We need a self-driving hotel delivery robot that carries orders from reception or kitchen to the guest's door. We build specialist service robots and sell them through dealers, about 2,000 of this one a year. A dealer's technician must be able to service it with ordinary hand tools. I want the driving base to set its delivery cabin down, leave it standing and fetch it again later, so one base can serve several cabins. It has to lift 785 N.

The cabin needs two separately locked compartments that open by themselves, each for an order of up to 240 x 240 x 200 mm and 10 kg. Drinks will be spilled in them. Guests shouldn't have to reach lower than 400 mm. To share a hotel lift with people it must stay within 600 mm long, 500 wide and 1,200 high. With its doors open it may grow to 550 wide, but no longer than 600. Please aim for 36 kg empty, cabin included, because people will carry it up steps.

It works a 12-hour shift on one charge, at 50 W on average. Our chargers are made for 25.2 V packs. It should do at least 1.2 m/s in corridors, manage short ramps of 12 degrees fully loaded, and roll over 10 mm lift sills. It must see people and stop, stop at once if it does touch someone, and stand still on a ramp when the power is cut. Parts and assembly should come to no more than 3,500 euros, tooling spread over the first three years.

The designer's answer:

**What the hotel asks of the machine**

I estimate 41.4 kg for base and cabin. With two 10 kg orders that makes 61.4 kg, or 602 N. Three cases size the drive and lift:

- Ramp: 602 N x sin 12° = 125 N along the slope.
- Lift: 785 N, or 196 N on each of four supports.
- Ramp foot: the floor kinks by 12° under the wheels.

**A base that drives under its cabin**

The cabin stands on two tube legs whose feet are 430 mm apart fore and aft. The base is narrower behind its nose. It backs in between the legs, raises a plate and drives off. Heels then clear the floor by 20 mm and toes by 17 mm.

| Choice | Taken | Alternative | Why it loses |
|---|---|---|---|
| Wheels | two drive wheels amidships, four castors, all on levers | the same six wheels on a rigid frame | in a 12° dip, castors 184 mm either side leave the drive wheels 184 x tan 6° = 19 mm in the air |
| Lift | four screws, one belt | scissor | arms that start at 5° need 785 / tan 5° = 9 kN |
| Doors | two leaves a bay on four-bar linkages | plain hinges at the jambs | open 90°, the robot is 668 mm long; open 180°, 746 mm wide |
| Covers | injection moulded | vacuum formed | each would need trimming and glued-in bosses, 2,000 times a year, against the cost aim |

**Keeping the drive wheels on the floor**

On each side a milled carrier pivots 102 mm ahead of the axle, with the hub motor behind its pivot and a castor ahead. A rocker holds the rear castor, and a shackle ties the two inner ends. Moments about the pivots put about half of the load on the drive tyres. The carrier swings 6° each way between rubber pads.

Levers alone would let a tall body rock in a hard stop. So a sprung plunger hangs 0.5 mm above the pan on each side. Its spring (2 mm wire, 17 mm outside, 13 coils) is pressed from 73 to 47.7 mm: 3.7 N/mm x 25.3 = 94 N. It comes into play once the body pitches or a drive wheel drops into a dip.

**Lifting without a brake**

Four Tr12x2 screws share one belt and one gear motor. A dry thread, at a friction of 0.2, has a friction angle near 12° against a lead angle of 3.3°, and that sizes the motor. Greased, at 0.1, the angle is still 5.9°, so the thread holds itself. A 3 mm pitch, at 5.2°, would lift half as fast again, but hold with little to spare. Bronze nuts carry a 3 mm aluminium plate. Two 12.7 mm guide rods take the side loads, and their sleeves form both end stops. Two 34 mm cones centre the cabin, then four padded hooks close under the deck plate and hold it down. The stroke is 38 mm.

**Doors that fold along the flank**

An arm with 65 mm between pivots and a steel link carry each leaf round the jamb until it lies beside the cabin. A slip clutch between motor and arm gives way at 1.5 N m when a guest pushes. Each shut arm crosses a front corner of its bay, 89 to 137 mm above the sill; a 240 mm box still passes.

| Axis | Needed | Available |
|---|---|---|
| Drive wheel | 125 N x 0.0825 m / 2 = 5.2 N m | 5.5 rated, 12 peak |
| Wheel brakes | 125 N | 2 x 8 / 0.0825 = 194 N |
| Lift motor | 785 N x 5.5 mm x tan 15° = 1.2 N m | gearbox 2.7, current limit at 1.8 |
| Lift bearings | 196 N a screw | two 608 bearings; along the shaft each takes about a quarter of its 1.3 kN static rating, 330 N |
| Door arm | to swing a light leaf | 1 N m, 15 N at the eye |

Rolling drag uses up the wheels' rated margin, so loaded climbs draw on the peak.

**Materials and processes**

The mass aim puts most of the plates in aluminium. Laser cutting and bending need no press tools. Mouldings get 2 to 3 mm walls, mostly about 1° of draft, and side cores only where openings face sideways.

| Pieces | Material | Process |
|---|---|---|
| Base shells, base and deck covers | PC-ABS | injection moulding |
| Cabin shells, door leaves, liners | ABS | injection moulding |
| Pan, hooks, small brackets | steel DC01 | laser, bend, zinc |
| Legs; door brackets, axle caps | steel S235 | tube bending; laser, some bent; zinc |
| Top, deck and lift plates, cabin floor, shelves, back panel | aluminium 5052-H32 | laser, some bent |
| Wheel carriers, rockers | aluminium 6061-T6 | milling from flat bar |
| Castor arms, shackles | aluminium 6061-T6 | laser, drilled |
| Pivot blocks; posts, bearing blocks | aluminium 6061-T6 | sawn; turned |
| Uprights, door arms | aluminium 6063-T6 | sawn extrusion |
| Lift screws; nuts | steel C45; phosphor bronze | turning |
| Guide rods, cones | stainless 303 | turning |
| Drive sleeves | sintered steel | sintering |
| Pads, gasket | EPDM, foam | die cutting |

One wheel carrier serves both sides, eight pivot blocks are alike, and two door-skin moulds make all four outer skins.

**Bought parts, power and wiring**

Hub motors with brakes, castors, gear motors, locks, scanner, cameras, computers and batteries are bought. The base has a 20 Ah pack and the cabin 6 Ah, both 25.2 V: 655 Wh / 50 W = 13 h. Charging at 5 A takes about 5 h.

The laser scanner looks out of a 21 mm slot under the deck. Base and cabin join through an eight-pole spring-pin connector, so no cable crosses. Both stop buttons sit in one loop of break contacts, and any break cuts the wheels and applies the brakes. Looms are tied to plates, posts and shells, with slack at the wheels and the lift.

**Assembly and service**

The pan comes first, then the battery tray, wheel units and posts. The lift is built on the top plate and lowered on as a unit. Covers, deck and lift plate follow, and the bumper shells slide on last. The cabin grows upward from its floor: legs, uprights, shelves, door drives, front frame, leaves, liners, back panel and shells. The base battery drops out through a hatch held by four screws. Shells that carry electrics unplug.

**Check against the brief**

| Target | Verdict |
|---|---|
| 600 x 500 x 1,200 mm | met: 535 x 450 x 1,050 |
| Doors open, 550 wide | met once open: about 500, with no added length; on their way the leaves sweep about 630 wide; whether they may, the buyer must say |
| Order 240 x 240 x 200 | met: bay 310 wide at the mouth, 304 at the back, about 235 clear height |
| 10 kg a bay | to be tested |
| Separate locks, doors open by themselves | met: one lock and one gear motor for each leaf |
| Reach no lower than 400 mm | met: lower sill at 440, about 420 with the cabin parked |
| Lift 785 N | met on torque; wear, and holding with greased threads, to be tested |
| Leave and fetch the cabin | to be tested: the leg glides leave only about 2 mm a side |
| 36 kg | missed: about 41 kg estimated; 5.4 kg must go, from covers and plates as well as the steel pan, which weighs only about 2; how thin or light each may be has to be worked out; until then, carry base and cabin separately |
| 12 h at 50 W, 25.2 V | 13 h on nominal capacity, if the cabin uses up its own pack, which can't feed the base's drive; missed once the packs have aged to the usual 80%, which gives 10.5 h, so they must be larger, or be changed at 92%; to be tested on aged packs |
| 1.2 m/s | met: 162 rpm on 165 mm wheels gives 1.4 |
| 12° ramp, loaded | torque suffices; grip, and the heels' clearance in reverse, to be tested; heels reach 97 mm past where the rear castors, then swung round, meet the ramp, and would need 97 x tan 12° = 21 mm, so the controller takes ramps nose first only |
| Hold on a ramp without power | brakes of 8 N m suffice with 55% to spare, where 6 N m ones would have only 16%; to be tested, also for tipping when they drop in on the way down, which the stronger brakes make likelier |
| 10 mm sill | to be tested with a run-up; missed from a standstill, so the controller backs it off for a run |
| See people and stop | to be tested |
| Stop on touch | something low pushes the front shell on to its switches; missed for an upright surface, which meets the fixed cover flush above the shell at the same time, at the flanks, on the cabin, and at the rear with the cabin aboard, whose skirt stands 27 mm further out than the rear shell; it needs contact edges in the stop loop, across the cover's front and round the skirt, whose leads, and whose give against the stopping distance, have still to be worked out; elsewhere the controller halts the wheels when their current jumps, with a higher limit, but never none, at lift sills and ramps, which raise it too; to be tested |
| Spills | liner, mat and sill gasket; to be tested |
| 2,000 a year | not shown: moulded covers and laser-cut sheet suit it, but milling and assembly times for about 8 robots a working day have to be worked out |
| Service with hand tools | most joints are screwed; screen, locks and some sensors are bonded, so changing them is to be tested |
| 3,500 euros | not costed; shared moulds, common parts, laser-cut sheet and bought drives serve it, but parts, assembly and tooling over 6,000 robots must be priced before release |

The weak spots follow from a tall body on a short base. Holding the loaded robot on 12° already takes a friction of over 0.4 at the drive tyres, and a stop going down takes more: 0.66 if the brakes use all their 194 N. Both figures count on half the load; nose down, the weight shifts to the front castors and the braking force itself lifts the carriers, so the tyres bear less and need more friction, which has to be worked out. If the brakes drop in during a steep climb, the body rocks back on to its pads and may slip. The controller keeps it to a crawl on ramps, but its levers must still load the drive tyres more; tests on a wet 12° ramp must set both. The plunger gap must be reset as the tyres wear.

The model below has no contact edges, no larger packs, no software for the controller's rules above, no lighter covers, plates or pan, and no levers that load the drive tyres more. Contact edges and ramp grip must be settled, and brakes and greased lift threads tested, before its release.

design.py (build123d, millimetres) builds the pieces and their assembly, and ends with product, the parts list, where each made piece names the folder of its shop programs. Its other words: bodies: what moves as one, the first standing still; joins: how the copies of a body hold; joints: a tree, each at 0 in the pose drawn; stops: copies that meet at the end of a range; loops: pins that close a linkage; couples: gears, screws, belts and cables; followers: pushed along until they touch; rolls: how it runs on the floor; springs: their two ends; order: each copy with the way it comes from, and how far; show: about six seconds of the product at work; along: threaded on before the wire is fixed; carries: the load of its use; yearly: how many are made in a year; spec: the ratings, loads, sizes and flows of such a product; drives: what moves each axis; tools: tool points with their payload; harnesses: wires and cables with their ends, holds and runs, cut to length. Part 1 of 6:

FILE: design.py
"""Hotel delivery robot: a self-driving chassis with a screw lift, and the four-door cabin that it carries."""

import math
from functools import cache

from build123d import *

# The front is -y. Covers share the robot's origin, on the floor between the drive wheels.

SIDES = (1, -1)  # right, left
UP, DOWN, FORE, AFT, RIGHT, LEFT = (0, 0, 1), (0, 0, -1), (0, -1, 0), (0, 1, 0), (1, 0, 0), (-1, 0, 0)
ON_BASE = (Align.CENTER, Align.CENTER, Align.MIN)
HANGING = (Align.CENTER, Align.CENTER, Align.MAX)


def paired(*points):
    """Each point and its twin on the left."""
    return [(side * x, *rest) for x, *rest in points for side in SIDES]


def around(centres, offsets):
    return [(x + u, y + v) for x, y in centres for u, v in offsets]


def both_ends(points):
    return [(x, end * y) for end in (-1, 1) for x, y in points]


def from_ends(x, inset):
    """Four places that lie so far inside the base's front and rear."""
    return paired((x, BASE_FRONT + inset), (x, BASE_REAR - inset))


def polar(radius, angle):
    return radius * math.cos(math.radians(angle)), radius * math.sin(math.radians(angle))


# Stock, walls and holes
THIN, MEDIUM, STOUT, LINK_T, PLATE, THICK, SLAB = 1.52, 1.9, 2.28, 2.66, 3.04, 4.76, 9.53  # sheet gauges
BAR_D = 12.7
WALL, HEAVY_WALL, LIGHT_WALL, DRAFT, LOW_DRAFT, SEAM = 2.5, 3, 2, 1, 0.6, 1
PANE_T, PAD_R = 2, 5
CLEAR = {2.9: 3.3, 3: 3.4, 3.5: 4.1, 4: 4.5, 5: 5.5, 6: 6.6}
PILOT = {2.9: 2.3, 3.5: 2.8}
CLINCH_HOLE, STANDOFF_HOLE = {3: 4.2, 4: 5.4}, 4.2
CUP_D, CUP_HOLE, DRILL_POINT = 14, 5.2, 0.6

# Base
WIDTH, HEIGHT = 450, 1050
BASE_FRONT, BASE_REAR, BASE_R, BASE_Z, BASE_SEAM_Z, BASE_EDGE_R = -258, 250, 50, 32, 186, 6
WAIST, WAIST_TOP = 192, 256  # half width between the cabin's legs
RECESS_TOE, RECESS_KNEE = (-140, 110), (-68, 178)  # y, z: the front of the recess for a leg
BASE_OPENING = (364, 460, 48)
NOSE_LEAN = 1 / 6
# Sculpted covers are blended from guide plans: z, half width, front, rear, front radius, rear radius
NOSE = [(z, half, BASE_FRONT + (z - BASE_SEAM_Z - SEAM) * NOSE_LEAN, rear, r, 6)
        for z, half, rear, r in ((187, 225, -68, 50), (235, 224, -69, 50), (254, 218, -70, 50), (262, 184, -79, 47))]
DECK_HALF, DECK_FRONT, DECK_REAR, DECK_R = 177.5, -245, 238, 44
PLINTH_TOP, DECK_Z, DECK_TOP, DECK_WELL_Z = 297, 318, 367, 346
PLINTH_FOOT, SHOULDER_DOTS, DOT_D, DOT_Z = (1, 266), paired((172, -232)), 6, 260.3  # the step round the plinth's foot: width, top
PLINTH_SEAM, DECK_STEP, DECK_LIP = (1.2, 0.7), (0.6, 348.5), (94, 9, 1.2)  # seams at the plinth's corners; the step round the deck: width, top; the lip over the scanner
HOOK_WAY = (156, -45, 290)  # x, y, z of the rebates along which the cabin's hooks come in
LIGHT_L, LIGHT_H, LIGHT_Z, LED_STRIP = 344, 11, 142, (330, 8, 2)
WINDOW_W, WINDOW_H, WINDOW_Z = 46, 24, 224
SONAR_X, SONAR_PITCH, SONAR_D, SONAR_Z, EYE_D, EYE_Z = 76, 26, 12, 337, 12, 356
CONTACT, CONTACT_ZS, CONTACT_SCREW_X = (120, 12), (150, 124), 45
POWER_AT, BASE_STOP_AT, RELEASE_AT, ROCKER_HOLE, STOP_HOLE = (130, 140), (-130, 140), (102, 140), 20, 16.2  # x, z
DOCK_EYE, DOCK_EYE_Z = (30, 12), 170

# Each base shell is a bumper: it floats on two rubber mounts and two slots, and trips a switch in either corner before it meets pan and buffers
BASE_CUPS, BASE_TABS, SHELL_MOUNT, MOUNT_PLATE_T, BUMPER_TRAVEL, BUMPER_PLAY, BUMPER_GAP = from_ends(30, 18), both_ends(paired((168, 99))), (15, 15), 4.5, 3.3, 1, 4
GUIDE_SCREW = (4, 6, 7, HEAVY_WALL + 0.3, 13, 2.5, 2.5)  # shoulder screws: thread, shoulder and head, each by diameter and length; key
BUMP_SWITCHES, BUMP_SWITCH, BUMP_SWITCH_HOLES = from_ends(112, 17.5), (27.8, 15.9, 10.3), [(-11.1, 5.15), (11.1, -5.15)]  # V3 size
BUMP_LEVER_AT, BUMP_LEVER_L, BUMP_LEVER_SWING = (-11.5, 8.2), 26, 6.9
DROP_SENSORS, DROP_EYE = from_ends(59, 20), (20, 8)

# Running gear
WHEEL_D, WHEEL_W, TRACK, AXLE_D, AXLE_FLATS, AXLE_END, BRAKE_D = 165, 40, 320, 16, 14, 87, 90
AXLE_Z = WHEEL_D / 2
CASTORS, CASTOR_BOLTS = paired((132, -188), (122, 180)), paired((24, -24), (24, 24))
CASTOR_H, CASTOR_D, CASTOR_W, CASTOR_TRAIL, CASTOR_T, CASTOR_PLATE, CASTOR_SWEEP = 97, 75, 24, 22, 2, 60, 127
PAN_Z, PAN_HALF, PAN_STEP, PAN_FLANGE, PAN_INSET, WHEEL_NOTCH, SHELF_Z = BASE_Z + HEAVY_WALL, 176, 116, 131, 8, (124, 88), 90
PAN_TOP, SHELF_TOP, STEP_WALL = PAN_Z + STOUT, SHELF_Z + STOUT, STOUT / 2 - PAN_STEP
POSTS, COLUMNS, POST_LAND = paired((100, -132), (111, 132)), paired((88, -230), (81, 222)), 9
POST_THREAD_L, BUFFER, BUFFER_Z = 14, (15, 15), 173
# Each side stands on two levers: the carrier holds front castor and hub motor, the rocker the rear castor, and a shackle ties their inner ends.
# So the drive tyres bear half of any load, the body stays level, and the wheels follow a kink of 12 degrees. The carrier swings from one rubber pad to the other.
CARRIER_X, CARRIER_W, CARRIER_HUB, DROOP, BUMP, STOP_PAD, DROOP_PAD_Y = 111, 28, 20, 6, 6, (24, 24, 3), 28
PIVOT_INSET = CARRIER_HUB / 2 + STOP_PAD[2]
PIVOT_Y, PIVOT_Z = STEP_WALL + PIVOT_INSET, PAN_TOP + PIVOT_INSET
PIVOT_BLOCK, PIVOT_BLOCK_DROP, PIVOT_BOLTS, PIVOT_THREAD_L = (11.112, 25.4, 44), 10, (12, 26), 12
CARRIER_PIN, CARRIER_BUSH, BUSH_FLANGE = (10, 55), (10, 12, 10, 18), 1  # bushes: shaft, seat, length, flange
SADDLE_W, CAP_SCREW_Y, CAP_THREAD_L, CAP_NIP, CARRIER_BELLY, CARRIER_HOLES, CARRIER_HOLE_D = 56, 18, 17, 0.3, 14, [(19, 20), (50, 22)], 20
ARM_SEAT_L, ARM_BOLT_YS, LEVER_THREAD_L, LEVER_R, ROCKER_NECK = 42, (4, 34), 13, 7, 50
SHACKLE_PINS, SHACKLE_W, SHACKLE_BUSH, SHACKLE_LAND = ((30, 82), (12, 59.5)), 17, (8, 10, 8), 8  # y, z of the pins in carrier and rocker
SHACKLE_SCREW = (6, 11, 8, 10, 13, 5.5, 4)  # ISO 7379
# A plunger with a preloaded spring hangs from each axle cap just clear of the pan, so it takes no load off the tyres on an even floor; its nut sets the gap.
# It holds the body when that would rock over the drive wheels, in a hard stop or on a ramp, and gives way in a kink
PLUNGER_AT, PLUNGER_GAP, PLUNGER_TRAVEL, CAP_LUG_W = (87, -CAP_SCREW_Y), 0.5, 10, SADDLE_W - 2 * CAP_SCREW_Y
PLUNGER_L, PLUNGER_D, PLUNGER_HEAD_H, PLUNGER_CROWN_R, STEM_D, STEM_THREAD_L, STEM_HOLE_D, STEM_HOLE_Z = 70, 11.5, 4, 20, 6, 16, 2, 67
SPRING_WIRE, SPRING_D, SPRING_COILS, SPRING_FREE_L = 2, 17, 13, 73
CAP_Z, PLUNGER_Z = AXLE_Z + AXLE_FLATS / 2, PAN_TOP + PLUNGER_GAP
SPRING_L = CAP_Z - PLUNGER_Z - PLUNGER_HEAD_H
STEM_Z = PLUNGER_HEAD_H + SPRING_L - PLUNGER_TRAVEL

# Chassis electrics
BATTERY, BATTERY_PAD, PAD_SQUEEZED, BATTERY_PORT = (140, 196, 70), (100, 120, 3), 2, ("XT60", -42, 90, RIGHT)
TRAY_TOP, TRAY_L, TRAY_FOOT = PAN_Z + BATTERY[2] + PAD_SQUEEZED + THIN, 166, 92
TRAY_END, TRAY_END_W, END_PAD = BATTERY[1] / 2 + PAD_SQUEEZED, 56, (50, 50, 3)
TRAY_SCREWS, HATCH_SCREWS, HATCH_LAP = paired((84, -70), (84, 70)), paired((100, -55), (100, 55)), 8
CHASSIS_BOARD, CHASSIS_BOARD_HOLES, BOARD_T, BOARD_LIFT = (130, 160), paired((60, -75), (60, 0), (60, 75)), 1.6, 8
DRIVER, DRIVER_Y, DRIVER_EARS = (130, 97, 20), 172, paired((71, -36), (71, 36))
COMPUTER, COMPUTER_Y, COMPUTER_EARS = (120, 97, 36), -172, paired((66, -40), (66, 40))
PORT_SIZES = {"XT60": (16, 8.3), "XT30": (10.4, 5.4), "MR30": (13.2, 5.4), "USB-A": (12.5, 5.1), "JST XH 4": (12.4, 5.8), **{f"JST PH {n}": (2 * n + 2, 4.5) for n in (2, 3, 4, 5, 7)}}
DRIVER_PORTS = {"supply": ("XT30", 33, -39, LEFT), "bus": ("JST PH 3", 54, -39, RIGHT), "phases 1": ("MR30", 55, 38, RIGHT), "phases 2": ("MR30", -55, 38, RIGHT),
                "sensors 1": ("JST PH 7", 55, 16, AFT), "sensors 2": ("JST PH 7", -55, 16, AFT)}
COMPUTER_PORTS = {"supply": ("JST XH 4", 40, 42, RIGHT), "lidar": ("USB-A", 45, -3, RIGHT), "front": ("USB-A", 45, 20, RIGHT), "depth": ("USB-A", -45, 12, RIGHT)}
EAR_T = 2
LIDAR_Y, LIDAR_Z, LIDAR_SCREWS = -165, 277, paired((31, -31), (31, 31))
TOP_PLATE_Z, LIDAR_BASE, LIDAR_SPACER, LIDAR_PLATE_SCREWS = LIDAR_Z - PLATE, 77, 3, paired((50, 0))
DEPTH_CAMERA, DEPTH_SCREW_X, DEPTH_BRACKET_SCREWS = (52, 26, 20), 18, paired((50, -211.5))
DEPTH_Y, DEPTH_Z, DEPTH_TILT = -220, 231, 15  # it looks down, and sees the floor from 0.27 m on
COVER_CUPS = paired((140, -85), (140, 90))
DECK_POSTS = paired((145, -12), (145, 165))  # beside the cabin's hooks; the front pair in the laser's shadow behind the lift screws
RISER_AT, RISER_D, RISER_WALL = (120, 200), 25, 1.5
DECK_PLATE_TOP, DECK_FLANGE = 321, (173.5, 24)  # the upturned sides carry the deck's nose: outside, height
DECK_PLATE_Z = DECK_PLATE_TOP - MEDIUM
WELL_CUPS, DECK_CUPS = paired((132, 10)), paired((124, 163), (154, -180))  # beside the deck posts, and at the flanges' front ends
SENSOR_Y, SENSOR_SCREW_X, SENSOR_BRACKET_SCREWS = -229, 15, paired((90, -215))
CAMERA, SONAR, PROBE_PLAY, COVER_SLIDE = (38, 12, 4), (46, 18, 6), 1, 3.5  # the deck cover slides aft over probes and lens

# Lift, drawn at its carrying height
STROKE, OVERTRAVEL, LEG_CLEARANCE, LEAD, SCREW_D, CREST_PLAY, JOURNAL_D, FLAT_R = 38, 1.2, 20, 2, 12, 0.25, 8, 3  # Tr12x2, ISO 2904
RELIEF_D, RELIEF_W, RELIEF_Z = 9.4, 6, 302
LIFT_SCREWS, LIFT_MOTOR_AT = paired((90, -70), (90, 110)), (0, 175)  # the belt runs inside the posts and comes off downward
LIFT_Y = 20
PULLEY_Z, PULLEY_OD, PULLEY_TEETH, PULLEY_HUB, BELT_W, BELT_T = 249, 37.44, 40, 7.5, 9, 1.2  # HTD 3M
SCREW_TOP, CLIP_GROOVE, CLIP_T, FLAT_L = DECK_TOP, 6, 0.7, 9
BEARING_D, BEARING_H, BEARING_Z = 22, 7, 276  # two 608 a screw: journal k5, seat H7
BLOCK_D, BLOCK_FLANGE_T, BLOCK_HUB, BLOCK_H, BLOCK_BORE, BLOCK_SPIGOT, SPIGOT_PLAY = 46, 8, 28, 16, 18, (25, 2.8), 0.04
INTERNAL_CIRCLIP_T = 1  # ring thickness
INTERNAL_CIRCLIP_LUG = 4.2  # height of the lugs, across the ring
INTERNAL_CIRCLIP_B = 2.5  # ring's width opposite the gap
INTERNAL_CIRCLIP_HOLE = 2  # plier holes
INTERNAL_CIRCLIP_GROOVE = 23  # groove diameter
INTERNAL_CIRCLIP_GAP = 5.1  # gap between the lugs, fitted
EXTERNAL_CIRCLIP_T = 1.2  # ring thickness
EXTERNAL_CIRCLIP_LUG = 4  # height of the lugs, across the ring
EXTERNAL_CIRCLIP_B = 2.6  # ring's width opposite the gap
EXTERNAL_CIRCLIP_HOLE = 2  # plier holes
EXTERNAL_CIRCLIP_WIDE = 4  # width of a lug, along the ring
EXTERNAL_CIRCLIP_GROOVE = 19  # groove diameter
EXTERNAL_CIRCLIP_GAP = 3.6  # gap between the lugs, fitted
BLOCK_BOLTS, NUT_BOLTS = ([polar(r, a) for a in (90, 210, 330)] for r in (18, 14))
NUT_HOLES = [polar(NUT_BOLTS[0][1], a) for a in range(0, 360, 30)]  # any three of twelve: the nuts are levelled in steps of 0.17
NUT_D, NUT_L, NUT_THREAD_L, NUT_BORE, NUT_FLANGE_D, NUT_FLANGE_T = 20, 38, 16, 14, 36, 4
LIFT_PLATE, LIFT_PLATE_Z = (288, 224, 22), 388
NUT_Z, FLOOR_Z = LIFT_PLATE_Z - NUT_L, LIFT_PLATE_Z + PLATE
LIFT_MOTOR_Z, LIFT_MOTOR_BOLTS, MOTOR_BRACKET_BOLTS = 246, [polar(17.5, a) for a in (45, 135, 225, 315)], paired((14, -39), (14, 39))
PINS, PIN_D, PIN_TIP, PIN_LAND, PIN_H, PIN_COUNTERBORE = paired((125, -33)), 34, 13, 2, 14, (11, 6.5)  # the cones catch a cabin that stands 11 off
# Under each cone a guide rod takes the cabin's side loads into a sleeve, whose two ends are the lift's stops
GUIDE_BUSH, SLEEVE_D, SLEEVE_SPIGOT, SLEEVE_BORE, SLEEVE_FOOT, ROD_STOP = (BAR_D, 15, 9, 22), 25.4, 20, 14, 6.4, (19.05, 24)
SLEEVE_ZS = (LIDAR_Z - SLEEVE_FOOT, LIFT_PLATE_Z - STROKE - BUSH_FLANGE)
ROD_Z = SLEEVE_ZS[0] - BUSH_FLANGE - OVERTRAVEL
ROD_STOP_Z = ROD_Z - ROD_STOP[1]
BLOCK_SCREWS, CONTACT_BLOCK, CONTACT_WINDOW = paired((20, LIFT_Y)), (50, 14, 10), (26, 10)
LIMIT_AT, LIMIT_BOLTS, LIMIT_PITCH, LIMIT_NUT_T = (132, -52), paired((9, -14)), 0.5, 2.5
LIMIT_ZS = (ROD_STOP_Z - 17, ROD_STOP_Z - 2)  # the rod stop's ends mark 2, 17 and 26 of descent; the encoder counts the rest
LIMIT_Y, LIMIT_L = PINS[0][1] - ROD_STOP[0] / 2 - 0.6, 26

# Cabin outside
CABIN_HALF, CABIN_FRONT, CABIN_REAR, CABIN_R, CABIN_Z, HEAD_Z = 195, -192, 190, 60, 434, 960
FRAME_DEPTH, FRAME_R, SHELL_SEAM_Y = 20, 8, 132
BEAD, BAND, BAND_Z = (3.5, 0.7), (374, 8), 700.5  # the rim round each opening, and the band between upper and lower doors
SKIRT = [(340, 223, -243, 275, 36, 26), (392, 222.5, -242.5, 274.5, 36, 26), (402, 222, -242, 274, 36, 26),
         (405, 219, -230, 271, 34, 24), (412, 210, -222, 240, 29, 50), (434, 206, -207, 195, 18, 66)]
SKIRT_MOUTH, SKIRT_LIP_Z = 182, 391
SKIRT_BAND, SKIRT_BAND_TOP, SILL_Y = (340, 225, -245, 277, 36, 26), 399, -212  # the ledge under the skirt's flare, and the sill under the lower doors
SWELL, SWELL_Y, SWELL_TOP = 9, (-125, 100), 860
HEAD = [(960, 195, -192, 190, 9, 60), (983, 194, -190, 189, 28, 60), (988, 190, -141, 188, 50, 58),
        (1015, 183, -97, 171, 58, 67), (1025, 151, -40, 114, 69, 72), (1026, 84, 10, 70, 26, 26)]
SCREEN, SCREEN_GLASS_T, SCREEN_TILT, SCREEN_AT, LCD = (258, 156, 8), 1.5, 24.5, (0, -100, 1016), (236, 136, 10)
POD_FOOT, DISPLAY = (965, 138, -180, 120, 14, 30), (224, 126)
BROW_SLOT_X, BROW_SLOT = (-126, -76), [(-181.5, 973.4), (-178.5, 975.4), (-178, 980), (-182, 980)]  # y, z
LEG_OUTLINE = [(-134, 24), (-134, 106), (-62, 174), (-10, 339), (274, 339), (274, 24)]  # y, z
LEG_INSIDE, LEG_OUTSIDE = 197, 224.5

# Compartments
BAY_W, BAY_DEPTH, BAY_H, BAY_R, BAY_FLOORS = 310, 310, 240, 10, (710, 440)  # upper, lower; sizes below count from a floor
LINER_FRONT, LINER_UNDER = CABIN_FRONT + HEAVY_WALL, 6
POCKET_Z, POCKET_REAR, NOTCH_X, SLOT_X, SLOT_H = (86, 151), -106, 185, 172, 10
REFLEX, REFLEX_Y, REFLEX_Z = (36, 22), -146, 207
LOCK, LOCK_RIM, LOCK_X, LOCK_Z, STRIKE_Z = (12, 26), (19, 38), 176, 212, 218
LOCK_CASE, BOLT_Y, BOLT_T, BOLT_THROW, STRIKE_SEAT, STRIKE_NECK = (18, 46, 18), 0.2, 1.5, 5, 12, 6
LINER_BOSSES, LINER_PEG, KERB = paired((128, 80)), (4.2, 4), (3, 37)  # the kerb along the back wall's foot: depth, height
MAT, MAT_Y, STUD_PITCH = (288, 294, 1.5), -40, 19
LINER_PAD, LINER_PAD_Y, SILL_GASKET, GASKET_SQUEEZED, GASKET_R = (240, 30, 2), -60, (312, LINER_UNDER, 2), 1.4, 1
LAMP, LAMP_Y, LAMP_SCREW_X, LAMP_SOCKET_X, LAMP_DROP, LAMP_WINDOW, BAY_CAMERA_Y, BAY_EYE = (220, 24), -76, 104, 92, 6, (190, 20), 10, 20

# Doors: the right leaf's four-bar with the leaf shut
LEAF_W, LEAF_H, LEAF_R, LEAF_FRONT, LEAF_T, LEAF_GAP, LEAF_Z = 186, 259, 38, -205, 11, 2, 125.5
PANEL_X, PANEL_Z, PANEL_T = (8, 150), (-121, 113), 19
LEAF_SCREWS = [(x, z) for x in (22, 136) for z in (-95, 95)]
ARM_PIVOT, ARM_EYE, LINK_PIVOT, LINK_EYE = Vector(175.5, -164), Vector(112, -178), Vector(136, -112), Vector(30, -196)
DOOR_SWING = 212  # of the arm; the leaf turns a quarter
ARM_Z, ARM_H, ARM_T, ARM_KNEES, ARM_HUB, ARM_EYE_D = 89, 48, 4.2, ((6, -37), (43, -37)), 16, 13
LINK_KNEE, LINK_W, LINK_HOLE, SHOULDER_L = (-90, -8), 11, 4.1, 3
LINK_SCREW = (3, 4, 4, SHOULDER_L, 7, 2, 2)
LINK_POST_FLATS, LINK_POST_L, LINK_POST_THREAD, LINK_POST_BORE = 22.225, 14.6, 7.4, 9.6
LUG_T, LUG_PLAY, EYE_PIN = 4, BUSH_FLANGE + 0.3, (6, 60)
HUB_PIN, HUB_BORE, HUB_PIN_IN, HUB_SCREW_Z, THRUST_T, DOOR_FLAT = (6, 40), 6.1, 21, 9, 2, 2.5
CLUTCH_D, CLUTCH_L, CLUTCH_NIP, DRIVE_SLEEVE_D = 12, 10, 0.08, 10.5  # a tolerance ring between sleeve and arm slips at 1.5 N m, 12 N at the leaf's edge
DOOR_BUSH, EYE_BUSH = (6, 10, 6, 14), (6, 8, 6, 12)
BRACKET_Z, BRACKET_GAP, JAMB_SCREW_X, JAMB_SCREW_Z, BRACKET_BOLT_Z = 118.6, 63.2, 173, 57, 16
DOOR_MOTOR_Z, DOOR_MOTOR_BOLTS = BRACKET_Z - BRACKET_GAP / 2 - STOUT, paired((9, -8), (9, 25))

# Cabin frame and electrics
FLOOR_TOP = FLOOR_Z + THICK
SKIRT_CUPS = paired((120, -160), (120, 165))
UPRIGHT, UPRIGHT_WALL, UPRIGHT_X, UPRIGHT_YS, PORT_D = (16, 20), 1.6, 173, (-55, 120), 4.2
UPRIGHTS = paired(*((UPRIGHT_X, y) for y in UPRIGHT_YS))
UPRIGHT_IN, UPRIGHT_OUT = UPRIGHT_X - UPRIGHT[0] / 2, UPRIGHT_X + UPRIGHT[0] / 2
ROOF_Z, ROOF_SCREW_DROP, SHELF_Y = 264, 13, (-150, 129.7)  # the shelf above a compartment
LINK_Z = ROOF_Z - MEDIUM - LINK_POST_L - SHOULDER_L
SIDE_SCREW_ZS, BACK_SCREW_ZS, TONGUE_T, TAB_W = (480, 740, 888), (455, 715, 938), 1.8, 18
HEAD_BOSSES, HEAD_PEGS, HEAD_PEG, ROOF_HOLE = paired((138, -35), (138, 85)), paired((138, 25)), (11, 5), 10
BACK_Y, BACK_Z = UPRIGHT_YS[1] + UPRIGHT[1] / 2, (442, 948)
REAR_CUPS = [*paired((112, 462), (112, 930)), (0, 930)]  # the last backs the stop button
LEG_X, LEG_D, LEG_WALL, LEG_BEND_R = 206, 15.875, 1.2, 25
LEG_RUN_Z = 38
LEG_PATH = [(20, FLOOR_Z), (20, 225), (-120, 99), (-120, LEG_RUN_Z), (250, LEG_RUN_Z), (250, FLOOR_Z)]
LEG_SCREWS, GLIDES, GLIDE = [(20, 300), (-30, LEG_RUN_Z), (170, LEG_RUN_Z), (250, 300)], [(-120, 75), (20, 250)], (12, 5, 5)  # glide: head, height, stem
TOE_Y, HEEL_Y, FOOT_D, FOOT_WEB = -180, LEG_PATH[4][0], 20, 2.5
TOE_PLATE, HEEL_PLATE, FOOT_Z = (22, 140), (22, 66), LEG_RUN_Z - LEG_D / 2 - THICK
TOE_RISE = 3  # the toes' feet are taller by what a laden cabin sags when parked, so that the deck still passes under it
FOOT_H, TOE_CLEARANCE = FOOT_Z - LEG_CLEARANCE, LEG_CLEARANCE - TOE_RISE
HOOK_X, HOOK_W, HOOK_TOE, HOOK_BOLTS, HOOK_PAD, HOOK_SQUEEZE = 184, 32, 23, paired((9, 13)), (30, 12, 3), 0.3
CABIN_BATTERY, CABIN_BATTERY_Z, STRAP_SCREW_X, STRAP_PAD = (136, 70, 40), 500, 82, (120, 26, 3)
CABIN_BOARD, CABIN_BOARD_Z, CABIN_BOARD_HOLES = (150, 140), 660, paired((70, -65), (70, 0), (70, 65))
SPEAKER, SPEAKER_Z, SPEAKER_SCREW_X = (70, 32, 44), 800, 41
CABIN_STOP_Z, CABIN_POWER_X, LOOM_HOLE_AT, LOOM_HOLE = 898, 60, (-145, 150), 22
SCREEN_COMPUTER = (130, 70, 14)
SCREEN_PORTS = {"supply": ("JST XH 4", -55, 45, RIGHT), "sound": ("JST PH 2", -38, 45, RIGHT), "lower": ("JST PH 5", -22, 45, RIGHT), "upper": ("JST PH 4", 50, 45, RIGHT)}

# Bridges for cable ties: where they stand in their plate, and the way the loom runs
DECK_TIES = {"front": (40, -180, RIGHT), "corner": (157, -120, AFT), "flank": (157, 2, AFT), "side": (157, 100, AFT), "loop": (0, 20, AFT), "middle": (0, 140, AFT), "rear": (50, 202, RIGHT)}
PANEL_TIES = {"upper": (-70, 920, DOWN), "lower": (-70, 832, DOWN), "dock": (-140, 495, UP), "switch": (72, 795, UP), "lamp": (92, 830, DOWN)}
FLOOR_TIE, SHELF_TIES, MOUNT_H = (-70, 126), {"roof": (-70, 120, AFT)}, 4


# ---------------------------------------------------------------- shapes that many pieces share

def at(x, y, z, way=UP):
    """A place whose z points along way; x stays level."""
    return Location(Plane((x, y, z), x_dir=AFT if way[0] else RIGHT, z_dir=way))


def facing_front(y):
    """A sketch plane with x to the right and z up, that extrudes toward the front."""
    return Plane.XZ.offset(-y)


def plan(z, half, front, rear, r_front, r_rear):
    with BuildSketch(Plane.XY.offset(z)) as outline:
        with Locations((0, (front + rear) / 2)):
            Rectangle(2 * half, rear - front)
        fillet(outline.vertices().group_by(Axis.Y)[0], r_front)
        fillet(outline.vertices().group_by(Axis.Y)[-1], r_rear)
    return outline.sketch


def inset_plan(z, half, front, rear, r, inset):
    return plan(z, half - inset, front + inset, rear - inset, r - inset, r - inset)


def blend(rows, t):
    """The Bezier mean of guide plans, from the first (0) to the last (1)."""
    n = len(rows) - 1
    return [sum(math.comb(n, k) * t**k * (1 - t) ** (n - k) * size for k, size in enumerate(sizes)) for sizes in zip(*rows)]


def tower(rows, inset=0, sections=24):
    """A smooth loft along guide plans; with inset, the room that far inside it, open below."""
    plans, steps = [], [[b - a for a, b in zip(low, high)] for low, high in zip(rows, rows[1:])]
    for k in range(sections + 1):
        (z, half, front, rear, r_front, r_rear), (rise, *runs) = blend(rows, k / sections), blend(steps, k / sections)
        side, fore, aft = (inset * math.tan(math.atan2(rise, abs(run)) / 2) for run in runs[:3])
        plans.append(plan(z - inset, half - side, front + fore, rear - aft, r_front - (side + fore) / 2, r_rear - (side + aft) / 2))
    with BuildPart() as body:
        loft(plans)
    return body.part


def patch(plane, centres, width, height=None, radius=0):
    """Circles, or rectangles with round corners, on a plane."""
    with BuildSketch(plane) as sketch:
        with Locations(*centres):
            if height is None:
                Circle(width / 2)
            elif radius >= min(width, height) / 2:
                SlotOverall(max(width, height), min(width, height), rotation=90 * (height > width))
            elif radius:
                RectangleRounded(width, height, radius)
            else:
                Rectangle(width, height)
    return sketch.sketch


def figure(plane, points, radius=0):
    """A polygon on a plane, all corners rounded alike."""
    clockwise = sum(a[0] * b[1] - a[1] * b[0] for a, b in zip(points, points[1:] + points[:1])) < 0
    with BuildSketch(plane) as sketch:
        Polygon(*(points[::-1] if clockwise else points), align=None)
        if radius:
            fillet(sketch.vertices(), radius)
    return sketch.sketch


def symmetric(points):
    """The right half of an outline, closed by its mirror image."""
    return points + [(-x, y) for x, y in reversed(points)]


def strip(plane, points, t, radius=None):
    """The section of a strip t thick about the line through points; radius is inside the bends, one thickness if left out."""
    line, radius = [Vector(*p) for p in points], radius or t
    ways = [(b - a).normalized() for a, b in zip(line, line[1:])]
    left, right, bends = [], [], []
    for point, before, after in zip(line, ways[:1] + ways, ways + ways[-1:]):
        mitre = Vector(0, 0, 1).cross(before + after) * (t / 2 / (1 + before.dot(after)))
        left.append(point + mitre)
        right.append(point - mitre)
        if abs(turn := before.cross(after).Z) > 1e-6:
            bends += [(left[-1], radius + t * (turn < 0)), (right[-1], radius + t * (turn > 0))]
    with BuildSketch(plane) as sketch:
        Polygon(*right, *reversed(left), align=None)
        for corner, r in bends:
            fillet(sketch.vertices().sort_by_distance(corner)[0], r)
    return sketch.sketch


def pierce(sketch, reach=600):
    """Cuts the sketch through the piece that is being built, reach to each side."""
    extrude(sketch, amount=reach, both=True, mode=Mode.SUBTRACT)


def turned(profile):
    """A solid of revolution about z from (radius, z) corners."""
    with BuildPart() as part:
        revolve(figure(Plane.XZ, profile), Axis.Z)
    return part.part


def ring(outside, bore, height):
    return turned([(bore / 2, 0), (outside / 2, 0), (outside / 2, height), (bore / 2, height)])


def slope(length, angle=DRAFT):
    return length * math.tan(math.radians(angle))


def cups(plane, centres, height):
    """The outside of sunk screw seats that stand on plane."""
    with BuildPart() as part:
        with Locations(plane), Locations(*centres):
            Cone(CUP_D / 2, CUP_D / 2 + slope(height), height, align=ON_BASE)
    return part.part


def cup_hollows(plane, centres, height):
    r = CUP_D / 2 - LIGHT_WALL
    with BuildPart() as part:
        with Locations(plane), Locations(*centres):
            add(turned([(0, 0), (CUP_HOLE / 2, 0), (CUP_HOLE / 2, WALL), (r, WALL), (r + slope(height), height + WALL), (0, height + WALL)]))
    return part.part


def bosses(plane, centres, height, outside, bore, seat=0):
    """Hollow screw bosses whose mouths lie on plane; the bore is straight over seat."""
    lean = slope(height, LOW_DRAFT)
    mouth = [(bore / 2, seat)] if seat else []
    with BuildPart() as part:
        with Locations(plane), Locations(*centres):
            add(turned([*mouth, (bore / 2, 0), (outside / 2, 0), (outside / 2 + lean, height), (bore / 2 - slope(height - seat, LOW_DRAFT), height)]))
    return part.part


# ---------------------------------------------------------------- chassis covers

def base_wall(x, z, end):
    """A place on the outside of the base's front (-1) or rear (1) wall, z outward."""
    y = (BASE_REAR if end > 0 else BASE_FRONT) - end * slope(BASE_SEAM_Z - z)
    return at(x, y, z, (0, end, -slope(1)))


def nose_wall(z):
    return at(0, BASE_FRONT + (z - NOSE[0][0]) * NOSE_LEAN, z, (0, -1, NOSE_LEAN))


@cache
def base_body(inset=0):
    """The base below its seam: a wide nose, and a waist between the cabin's legs."""
    (toe_y, toe_z), (knee_y, knee_z) = RECESS_TOE, RECESS_KNEE
    rise = inset * math.tan(math.pi / 8)
    recess = [(toe_y - 2 - inset, 0), (toe_y - inset, toe_z + rise), (knee_y - inset, knee_z + rise), (knee_y + 1 - inset, knee_z + 50), (400, knee_z + 50), (400, 0)]
    with BuildPart() as body:
        for half in (WIDTH / 2, WAIST):
            with BuildPart() as tub:
                extrude(inset_plan(BASE_SEAM_Z, half, BASE_FRONT, BASE_REAR, BASE_R, inset), amount=BASE_Z + inset - BASE_SEAM_Z, taper=DRAFT)
                fillet(tub.edges().group_by(Axis.Z)[0], BASE_EDGE_R - inset)
                if half > WAIST:
                    pierce(figure(Plane.YZ, recess, 12))
    return body.part


def base_end(end):
    """All that lies on one side of the seam between the base shells, which opens downward by the draft."""
    top, bottom = end * BUMPER_GAP / 2, end * (BUMPER_GAP / 2 + slope(BASE_SEAM_Z + 4, LOW_DRAFT))
    with BuildPart() as side:
        extrude(figure(Plane.YZ, [(bottom, 0), (top, BASE_SEAM_Z + 4), (end * 400, BASE_SEAM_Z + 4), (end * 400, 0)]), amount=WIDTH, both=True)
    return side.part


BASE_CUP_Z = SHELF_Z - SHELL_MOUNT[1]


def base_cup_seats(end):
    return Plane(at(0, 0, BASE_CUP_Z, DOWN)), [(x, -y) for x, y in BASE_CUPS if end * y > 0]


def base_openings(end):
    """What the side core of a base shell forms: the light bar's slot, or the holes for contacts, switches and docking camera."""
    wall = facing_front(end * (BASE_REAR - PAN_INSET))
    with BuildPart() as core:
        if end < 0:
            extrude(patch(wall, [(0, LIGHT_Z)], LIGHT_L + 0.6, LIGHT_H + 0.4, 0.5), amount=100)
        else:
            extrude(patch(wall, paired(*((CONTACT_SCREW_X, z) for z in CONTACT_ZS)), CLEAR[4]), amount=-100)
            extrude(patch(wall, [POWER_AT], ROCKER_HOLE + 0.2), amount=-100)
            extrude(patch(wall, [BASE_STOP_AT, RELEASE_AT], STOP_HOLE), amount=-100)
            extrude(patch(wall, [(0, DOCK_EYE_Z)], *DOCK_EYE, 3), amount=-100)
    return core.part


def base_shell(end):
    tabs = [(x, y + end * BUMPER_TRAVEL / 2) for x, y in BASE_TABS if end * y > 0]
    with BuildPart() as shell:
        add(base_body())
        add(base_body(HEAVY_WALL), mode=Mode.SUBTRACT)
        with BuildSketch(Plane.XY.offset(BASE_Z)):  # open below, but for a rim and the screw tabs
            RectangleRounded(*BASE_OPENING)
            with Locations(*[(x + math.copysign(12, x), y) for x, y in tabs]):
                RectangleRounded(44, 28, 8, mode=Mode.SUBTRACT)
            with Locations((0, BASE_FRONT), (0, BASE_REAR)):
                RectangleRounded(130, 60, 10, mode=Mode.SUBTRACT)
            with Locations(*DROP_SENSORS):
                RectangleRounded(34, 22, 6)
            with Locations(*CASTORS):
                Circle(CASTOR_SWEEP / 2)
        extrude(amount=BASE_EDGE_R, mode=Mode.SUBTRACT)
        add(cups(*base_cup_seats(end), BASE_CUP_Z - BASE_Z - 1))
        add(cup_hollows(*base_cup_seats(end), BASE_CUP_Z - BASE_Z), mode=Mode.SUBTRACT)
        pierce(patch(Plane.XY.offset(BASE_Z), tabs, GUIDE_SCREW[2] + 0.6, GUIDE_SCREW[2] + BUMPER_TRAVEL + 2 * BUMPER_PLAY, GUIDE_SCREW[2]), 5)
        add(base_openings(end), mode=Mode.SUBTRACT)
        add(base_end(end), mode=Mode.INTERSECT)
    return shell.part


def make_base_front_shell():
    return base_shell(-1)


def make_base_rear_shell():
    return base_shell(1)


@cache
def cover_body(inset=0):
    """The base above its seam: the nose's shoulders, the waist, and the plinth under the laser slot."""
    foot = NOSE[0][0] - inset
    with BuildPart() as body:
        add(tower(NOSE, inset))
        with BuildPart() as waist:
            extrude(inset_plan(foot, WAIST, -180, BASE_REAR, BASE_R, inset), amount=WAIST_TOP - NOSE[0][0], taper=DRAFT)
            fillet(waist.edges().group_by(Axis.Z)[-1], 9 - inset)
        root = (240, DECK_HALF + 1, DECK_FRONT + 1, DECK_REAR + 1, DECK_R + 1)
        extrude(inset_plan(*root, inset - PLINTH_FOOT[0]), amount=PLINTH_FOOT[1] - inset - root[0], taper=DRAFT)
        with BuildPart() as plinth:
            extrude(inset_plan(*root, inset), amount=PLINTH_TOP - inset - root[0], taper=DRAFT)
            fillet(plinth.edges().group_by(Axis.Z)[-1], 5 - inset)
            x, y, z = HOOK_WAY
            extrude(patch(Plane.XY.offset(z - inset), paired((x + 30, y + 200)), 60 + 2 * inset, 400 + 2 * inset, 8 + inset), amount=20, taper=-3, mode=Mode.SUBTRACT)
    return body.part


def window_opening():
    with BuildPart() as core:
        extrude(patch(facing_front(DECK_FRONT + 5), [(0, WINDOW_Z)], WINDOW_W - 0.5, WINDOW_H - 0.5, 4), amount=100, taper=-DRAFT)
    return core.part


def make_base_cover():
    seats, top = (Plane.XY.offset(LIDAR_Z), COVER_CUPS), Plane.XY.offset(PLINTH_TOP)
    with BuildPart() as cover:
        add(cover_body())
        add(cover_body(WALL), mode=Mode.SUBTRACT)
        add(cups(*seats, PLINTH_TOP - LIDAR_Z - 1))
        add(cup_hollows(*seats, PLINTH_TOP - LIDAR_Z), mode=Mode.SUBTRACT)
        pierce(patch(top, [(0, LIDAR_Y)], 76), 4)
        pierce(patch(top, LIFT_SCREWS + DECK_POSTS, BAR_D + 3), 4)
        pierce(patch(top, [RISER_AT, *PINS], RISER_D + 3), 4)
        extrude(patch(Plane.XY.offset(DOT_Z), SHOULDER_DOTS, DOT_D), amount=WALL, taper=-5, mode=Mode.SUBTRACT)
        seams = patch(Plane.XY.offset(PLINTH_FOOT[1]), paired((DECK_HALF - DECK_R - 1, DECK_FRONT + 1)), PLINTH_SEAM[0], 2 * (PLINTH_SEAM[1] + 0.5))
        extrude(seams, amount=PLINTH_TOP - PLINTH_FOOT[1], taper=-LOW_DRAFT, mode=Mode.SUBTRACT)
        add(window_opening(), mode=Mode.SUBTRACT)
    return cover.part


def make_base_window():
    """Black to the eye, clear to the depth camera's infrared."""
    with BuildPart() as pane:
        extrude(patch(Plane.XY, [(0, 0)], WINDOW_W + 12, WINDOW_H + 12, 6), amount=PANE_T)
    return pane.part


def light_bar_section():
    """An opal channel: its web shows in the slot, its wings are bonded behind the wall, and the LED strip closes it."""
    half = LIGHT_H / 2
    return symmetric([(half, 0.5), (half, -HEAVY_WALL), (half + 5, -HEAVY_WALL), (half + 5, -HEAVY_WALL - 2), (half - 2.5, -HEAVY_WALL - 2), (half - 2.5, -1.5)])


def make_light_bar():
    with BuildPart() as bar:
        extrude(figure(Plane.YZ, light_bar_section()), amount=LIGHT_L / 2, both=True)
    return bar.part


@cache
def deck_body(inset=0):
    (width, length, radius), rim = LIFT_PLATE, (DECK_Z, DECK_HALF, DECK_FRONT, DECK_REAR, DECK_R)
    with BuildPart() as body:
        extrude(inset_plan(*rim, inset + DECK_STEP[0]), amount=DECK_TOP - DECK_Z - inset, taper=DRAFT)
        fillet(body.edges().group_by(Axis.Z)[-1], 5 - inset)
        extrude(inset_plan(*rim, inset), amount=DECK_STEP[1] - DECK_Z - inset, taper=DRAFT)
        with BuildPart() as lip:
            extrude(patch(Plane.XY.offset(DECK_Z), [(0, DECK_FRONT + inset)], DECK_LIP[0] - 2 * inset, 2 * DECK_LIP[2]), amount=DECK_LIP[1] - inset, taper=DRAFT)
            fillet(lip.edges().group_by(Axis.Z)[-1].filter_by(Axis.Y), 4 - inset)
        well = patch(Plane.XY.offset(DECK_WELL_Z - inset), [(0, LIFT_Y)], width + 8 + 2 * inset, length + 8 + 2 * inset, radius + 4 + inset)
        extrude(well, amount=STROKE, taper=-3, mode=Mode.SUBTRACT)  # the lift plate sinks into it
    return body.part


def deck_openings():
    wall = facing_front(DECK_FRONT + 6)
    with BuildPart() as core:
        extrude(patch(wall, around(paired((SONAR_X, SONAR_Z)), paired((SONAR_PITCH / 2, 0))), SONAR_D), amount=100)
        extrude(patch(wall, [(0, EYE_Z)], EYE_D), amount=100)
    return core.part


DECK_CUP_DEPTHS = ((WELL_CUPS, DECK_WELL_Z - DECK_PLATE_TOP), (DECK_CUPS, DECK_TOP - DECK_PLATE_TOP))


def make_deck_cover():
    seat, well = Plane.XY.offset(DECK_PLATE_TOP), Plane.XY.offset(DECK_WELL_Z)
    with BuildPart() as cover:
        add(deck_body())
        add(deck_body(WALL), mode=Mode.SUBTRACT)
        for centres, depth in DECK_CUP_DEPTHS:
            add(cups(seat, centres, depth - 1))
            add(cup_hollows(seat, centres, depth), mode=Mode.SUBTRACT)
        pierce(patch(well, LIFT_SCREWS, NUT_FLANGE_D + 4), 4)
        pierce(patch(well, PINS, GUIDE_BUSH[3] + 2 * COVER_SLIDE + 1), 4)
        pierce(patch(well, [(0, LIFT_Y - 35)], 64, 110, 8), 4)  # contact block and its slack loop
        add(deck_openings(), mode=Mode.SUBTRACT)
    return cover.part


# ---------------------------------------------------------------- cabin covers

@cache
def skirt_body(inset=0):
    z, half, front, rear, *radii = SKIRT_BAND
    with BuildPart() as body:
        extrude(plan(z - inset, half - inset, front + inset, rear - inset, *(r - inset for r in radii)), amount=SKIRT_BAND_TOP - z, taper=DRAFT)
        fillet(body.edges().group_by(Axis.Z)[-1], 4 - inset)
        add(tower(SKIRT, inset))
        extrude(inset_plan(CABIN_Z - inset, CABIN_HALF, SILL_Y, CABIN_FRONT, 4, inset), amount=SKIRT_BAND_TOP - CABIN_Z, taper=-DRAFT)
    return body.part


def skirt_mouth():
    """The gap through which the deck drives in."""
    with BuildPart() as mouth:
        extrude(figure(facing_front(-200), symmetric([(SKIRT_MOUTH + 5, 300), (SKIRT_MOUTH, SKIRT_LIP_Z)]), 6), amount=120)
    return mouth.part


def make_skirt():
    seats, top = (Plane.XY.offset(FLOOR_TOP), SKIRT_CUPS), Plane.XY.offset(CABIN_Z)
    with BuildPart() as skirt:
        add(skirt_body())
        add(skirt_body(WALL), mode=Mode.SUBTRACT)
        add(skirt_mouth(), mode=Mode.SUBTRACT)
        add(cups(*seats, CABIN_Z - FLOOR_TOP - 1))
        add(cup_hollows(*seats, CABIN_Z - FLOOR_TOP), mode=Mode.SUBTRACT)
        pierce(patch(top, UPRIGHTS, UPRIGHT[0] + 2, UPRIGHT[1] + 2, 2), 4)
        pierce(patch(top, [LOOM_HOLE_AT], LOOM_HOLE), 4)
    return skirt.part


@cache
def leg_body(inset=0):
    """The right leg's boot, run on below the floor."""
    with BuildPart() as body:
        with BuildSketch(Plane.YZ.offset(LEG_INSIDE)):
            add(figure(Plane.XY, [(y, z if z > LEG_OUTLINE[0][1] else -40) for y, z in LEG_OUTLINE], 16))
            if inset:
                offset(amount=-inset)
        extrude(amount=LEG_OUTSIDE - LEG_INSIDE - inset, taper=2)
        fillet(body.faces().sort_by(Axis.X)[-1].edges(), 9 - inset)
    return body.part


def leg_sole():
    """What lies below the boot's open lower edge."""
    z = LEG_OUTLINE[0][1]
    with BuildPart() as below:
        extrude(figure(Plane.XZ, [(LEG_INSIDE - 30, z - 1), (LEG_INSIDE + 90, z + 1), (LEG_INSIDE + 90, -90), (LEG_INSIDE - 30, -90)]), amount=400, both=True)
    return below.part


def leg_rod(d):
    with BuildPart() as rod:
        with BuildLine(Plane.YZ) as path:
            FilletPolyline(*LEG_PATH, radius=LEG_BEND_R)
        sweep(patch(Plane((0, *LEG_PATH[0])), [(0, 0)], d), path.line)
    return rod.part


def leg_notches():
    """Where the tube passes the boot's upper edge, and the toe plate its front."""
    with BuildPart() as notches:
        for y in (LEG_PATH[0][0], LEG_PATH[-1][0]):
            mouth, root, half = LEG_INSIDE - 20, LEG_X + LEG_D / 2 + 1, LEG_D / 2 + 1
            extrude(figure(Plane.XY.offset(LEG_OUTLINE[3][1]), [(mouth, y - half - 1), (root, y - half), (root, y + half), (mouth, y + half + 1)], 6), amount=-8)
        root, top = LEG_X + TOE_PLATE[0] / 2 + 1, FOOT_Z + THICK + 1
        extrude(figure(facing_front(LEG_OUTLINE[0][0]), [(mouth, 0), (root, 0), (root, top), (mouth, top + 1)], 1), amount=8, both=True)
    return notches.part


@cache
def make_right_leg_cover():
    mouth = LEG_X + LEG_D / 2 - 1
    with BuildPart() as cover:
        add(bosses(Plane.YZ.offset(mouth), LEG_SCREWS, LEG_OUTSIDE - WALL - mouth, 6.4, PILOT[2.9], 8))
        with Locations((LEG_X, 0, 0)):
            add(leg_rod(LEG_D), mode=Mode.SUBTRACT)  # the bosses saddle the tube
        with BuildPart():
            add(leg_body())
            add([leg_body(WALL), leg_notches(), leg_sole()], mode=Mode.SUBTRACT)
    return cover.part


def left_hand(piece):
    with BuildPart() as twin:
        add(piece)
        mirror(about=Plane.YZ, mode=Mode.REPLACE)
    return twin.part


def make_left_leg_cover():
    return left_hand(make_right_leg_cover())


@cache
def side_body(inset=0):
    """The cabin's right side with its swelling, run on past the shell's edges."""
    face = Plane.YZ.offset(CABIN_HALF - inset)
    with BuildPart() as body:
        extrude(patch(face, [(0, 680)], 500, 800), amount=-80)
        extrude(patch(face, [(sum(SWELL_Y) / 2, SWELL_TOP - 260)], SWELL_Y[1] - SWELL_Y[0], 520, 50), amount=SWELL, taper=65)
        fillet(body.faces().sort_by(Axis.X)[-1].edges(), 25)
        fillet(body.faces().filter_by(Axis.X).sort_by(Axis.X)[1].inner_wires()[0].edges(), 25)
    return body.part


SIDE_EDGES, TONGUE_X = (CABIN_FRONT + FRAME_DEPTH + SEAM / 2, SHELL_SEAM_Y - SEAM / 2), CABIN_HALF - HEAVY_WALL - 0.4
TAB_Y = BACK_Y + THIN + WALL / 2 - slope(TONGUE_X - UPRIGHT_OUT, LOW_DRAFT)


def side_fixings():
    """Tongues that hook behind the front frame, and slotted tabs for the screws at the back."""
    (front, rear), level, step = SIDE_EDGES, Plane.YZ.offset(TONGUE_X), TONGUE_T / 2
    with BuildPart() as fixings:
        extrude(patch(level, [(TAB_Y, z) for z in SIDE_SCREW_ZS], WALL, TAB_W), amount=UPRIGHT_X - 6 - TONGUE_X, taper=LOW_DRAFT)
        pierce(patch(Plane.XZ, [(UPRIGHT_X - 7, z) for z in SIDE_SCREW_ZS], 20, CLEAR[4], 3))
        extrude(patch(level, [(front - 3, z) for z in SIDE_SCREW_ZS], 6, TAB_W), amount=-TONGUE_T)
        extrude(patch(level.offset(-TONGUE_T), [(y, z) for y in (front + step, rear - step) for z in SIDE_SCREW_ZS], TONGUE_T, TAB_W), amount=TONGUE_T + 2)
    return fixings.part


@cache
def make_right_side_shell():
    (front, rear), low, high = SIDE_EDGES, CABIN_Z + SEAM, HEAD_Z - SEAM
    with BuildPart() as shell:
        add(bosses(Plane.YZ.offset(UPRIGHT_OUT), [(y, z) for y in UPRIGHT_YS for z in SIDE_SCREW_ZS], 30, 8, 5))  # stand on the uprights
        add(side_body(WALL / 2), mode=Mode.INTERSECT)
        with BuildPart():
            add(side_body())
            add(side_body(WALL), mode=Mode.SUBTRACT)
            extrude(figure(Plane.YZ, [(front, low), (rear, low), (rear, high), (front, high)]), amount=WIDTH, mode=Mode.INTERSECT)
        add(side_fixings())
    return shell.part


def make_left_side_shell():
    return left_hand(make_right_side_shell())


def between_seams(y, way):
    """The height between skirt and head, from y onward, closing by the draft."""
    low, high, lean = CABIN_Z + SEAM / 2, HEAD_Z - SEAM / 2, slope(100, LOW_DRAFT)
    with BuildPart() as band:
        extrude(figure(Plane.YZ, [(y, low), (y + 100 * way, low + lean), (y + 100 * way, high - lean), (y, high)]), amount=WIDTH, both=True)
    return band.part

@cache
def rear_body(inset=0):
    with BuildPart() as body:
        extrude(inset_plan(CABIN_Z, CABIN_HALF, 0, CABIN_REAR, CABIN_R, inset), amount=HEAD_Z - CABIN_Z)
        add(between_seams(SHELL_SEAM_Y, 1), mode=Mode.INTERSECT)
    return body.part


def rear_cup_seats():
    return Plane(at(0, BACK_Y + THIN, 0, AFT)), [(x, -z) for x, z in REAR_CUPS]


def make_rear_shell():
    depth, wall = CABIN_REAR - BACK_Y - THIN, facing_front(CABIN_REAR)
    with BuildPart() as shell:
        add(rear_body())
        add(rear_body(WALL), mode=Mode.SUBTRACT)
        add(cups(*rear_cup_seats(), depth - 1))
        add(cup_hollows(*rear_cup_seats(), depth), mode=Mode.SUBTRACT)
        pierce(patch(wall, [(0, z + 7 * k) for z in (SPEAKER_Z, CABIN_BOARD_Z - 90) for k in range(-2, 3)], 64, 3, 1.5), 4)  # sound and air
        pierce(patch(wall, [(0, CABIN_STOP_Z), (-CABIN_POWER_X, CABIN_STOP_Z)], STOP_HOLE), 4)
        extrude(patch(wall, [(CABIN_POWER_X, CABIN_STOP_Z)], ROCKER_HOLE + 8), amount=HEAVY_WALL)  # the rocker snaps behind 3 mm
        pierce(patch(wall, [(CABIN_POWER_X, CABIN_STOP_Z)], ROCKER_HOLE + 0.2), 4)
    return shell.part


@cache
def frame_body(inset=0):
    back, half = CABIN_FRONT + FRAME_DEPTH, CABIN_HALF - inset
    with BuildPart() as body:
        extrude(figure(Plane.XY.offset(CABIN_Z), symmetric([(half, back), (half - slope(FRAME_DEPTH - inset), CABIN_FRONT + inset)])), amount=HEAD_Z - CABIN_Z)
        fillet(body.edges().filter_by(Axis.Z).group_by(Axis.Y)[0], FRAME_R - inset)
        add(between_seams(back, -1), mode=Mode.INTERSECT)
    return body.part


def band_hollow():
    with BuildPart() as hollow:
        extrude(patch(facing_front(LINER_FRONT + 1), [(0, BAND_Z)], *(size - 2 * WALL for size in BAND), 1), amount=LINER_FRONT + 1 - LEAF_FRONT - WALL, taper=DRAFT)
    return hollow.part


def make_front_frame():
    face = facing_front(CABIN_FRONT)
    with BuildPart() as frame:
        add(frame_body())
        extrude(patch(face, [(0, BAND_Z)], *BAND, 3), amount=CABIN_FRONT - LEAF_FRONT, taper=DRAFT)
        fillet(frame.faces().sort_by(Axis.Y)[0].edges(), 1.5)
        add([frame_body(HEAVY_WALL), band_hollow()], mode=Mode.SUBTRACT)
        for floor, sill in zip(BAY_FLOORS, (0, -20)):  # the lower sill is the skirt
            extrude(patch(face, [(0, floor + (BAY_H - BEAD[0]) / 2 - 3)], BAY_W + 2 * BEAD[0], BAY_H + BEAD[0] - 6, 7.5), amount=BEAD[1], taper=30)
            jamb = [(BAY_W / 2, sill), (BAY_W / 2, POCKET_Z[0]), (NOTCH_X, POCKET_Z[0]), (NOTCH_X, POCKET_Z[1]), (BAY_W / 2, POCKET_Z[1]),
                    (BAY_W / 2, BAY_H), (SLOT_X, BAY_H), (SLOT_X, BAY_H + SLOT_H + 20 + sill)]
            pierce(figure(face, symmetric([(x, floor + z) for x, z in jamb]), 4), 4)
            extrude(patch(face, paired((LOCK_X, floor + LOCK_Z)), *LOCK_RIM, 3), amount=BEAD[1], taper=30)
            pierce(patch(face, paired((LOCK_X, floor + LOCK_Z)), *LOCK, 2), 4)
            pierce(patch(face, paired(*((JAMB_SCREW_X, floor + BRACKET_Z + k * JAMB_SCREW_Z) for k in SIDES)), CLEAR[3] + 0.4), 4)
        ledge = patch(facing_front(LINER_FRONT), [(0, BAY_FLOORS[0] - LINER_UNDER - LIGHT_WALL / 2)], BAY_W, LIGHT_WALL)
        extrude(ledge, amount=-12, taper=LOW_DRAFT)  # carries the upper liner
    return frame.part


def screen_place():
    return Location(SCREEN_AT, (SCREEN_TILT, 0, 0))


@cache
def head_body(inset=0):
    """A dome that falls to the front, and the pod that the screen lies on."""
    z, half, front, rear, r_front, r_rear = POD_FOOT
    width, height, radius = SCREEN
    rim = plan(-inset, width / 2 + 3 - inset, -height / 2 - 3 + inset, height / 2 + 3 - inset / 2, radius + 3 - inset, radius + 3 - inset / 2)
    foot = plan(z - inset, half - inset, front + inset, rear - inset / 4, r_front - inset, r_rear)
    with BuildPart() as body:
        add(tower(HEAD, inset))
        loft([foot, rim.moved(screen_place())], ruled=True)
    return body.part


def screen_opening():
    with BuildPart() as opening:
        extrude(patch(Plane.XY.offset(HEAD_Z), [(0, SCREEN_AT[1] + 0.5)], LCD[0] + 8, polar(LCD[1], SCREEN_TILT)[0] + 8, 4), amount=HEIGHT - HEAD_Z, taper=DRAFT)
    return opening.part


def make_head_shell():
    with BuildPart() as head:
        add(bosses(Plane.XY.offset(BAY_FLOORS[0] + ROOF_Z), HEAD_BOSSES, 55, 9, 5, 9))
        add(bosses(Plane.XY.offset(BAY_FLOORS[0] + ROOF_Z - HEAD_PEG[1]), HEAD_PEGS, 55, HEAD_PEG[0], 8))  # find the shelf before the screws go in
        add(head_body(WALL / 2), mode=Mode.INTERSECT)
        with BuildPart():
            add(head_body())
            add(head_body(WALL), mode=Mode.SUBTRACT)
            add(screen_opening(), mode=Mode.SUBTRACT)
            extrude(figure(Plane.YZ.offset(BROW_SLOT_X[0]), BROW_SLOT), amount=BROW_SLOT_X[1] - BROW_SLOT_X[0], mode=Mode.SUBTRACT)
    return head.part


# ---------------------------------------------------------------- compartments; z = 0 is the sill

def liner_middle():
    return (BAY_H + WALL - LINER_UNDER) / 2


def liner_lean(y):
    return slope(y - LINER_FRONT, LOW_DRAFT)


@cache
def liner_body(inset=0):  # full size at the mouth, closing by the draft
    grow = WALL - inset
    with BuildPart() as body:
        mouth = patch(Plane(at(0, LINER_FRONT, liner_middle(), AFT)), [(0, 0)], BAY_W + 2 * grow, BAY_H + LINER_UNDER - WALL + 2 * grow, BAY_R + 3 + grow)
        extrude(mouth, amount=BAY_DEPTH - HEAVY_WALL + grow, taper=LOW_DRAFT)
        fillet(body.faces().sort_by(Axis.Y)[-1].edges(), BAY_R - 2 + grow)
        y, z = CABIN_FRONT + BAY_DEPTH - KERB[0] + grow, KERB[1] - grow * math.tan(math.pi / 8)
        pierce(figure(Plane.YZ, [(y, -20), (y, z), (y + 10, z + 10), (y + 10, -20)]))
    return body.part
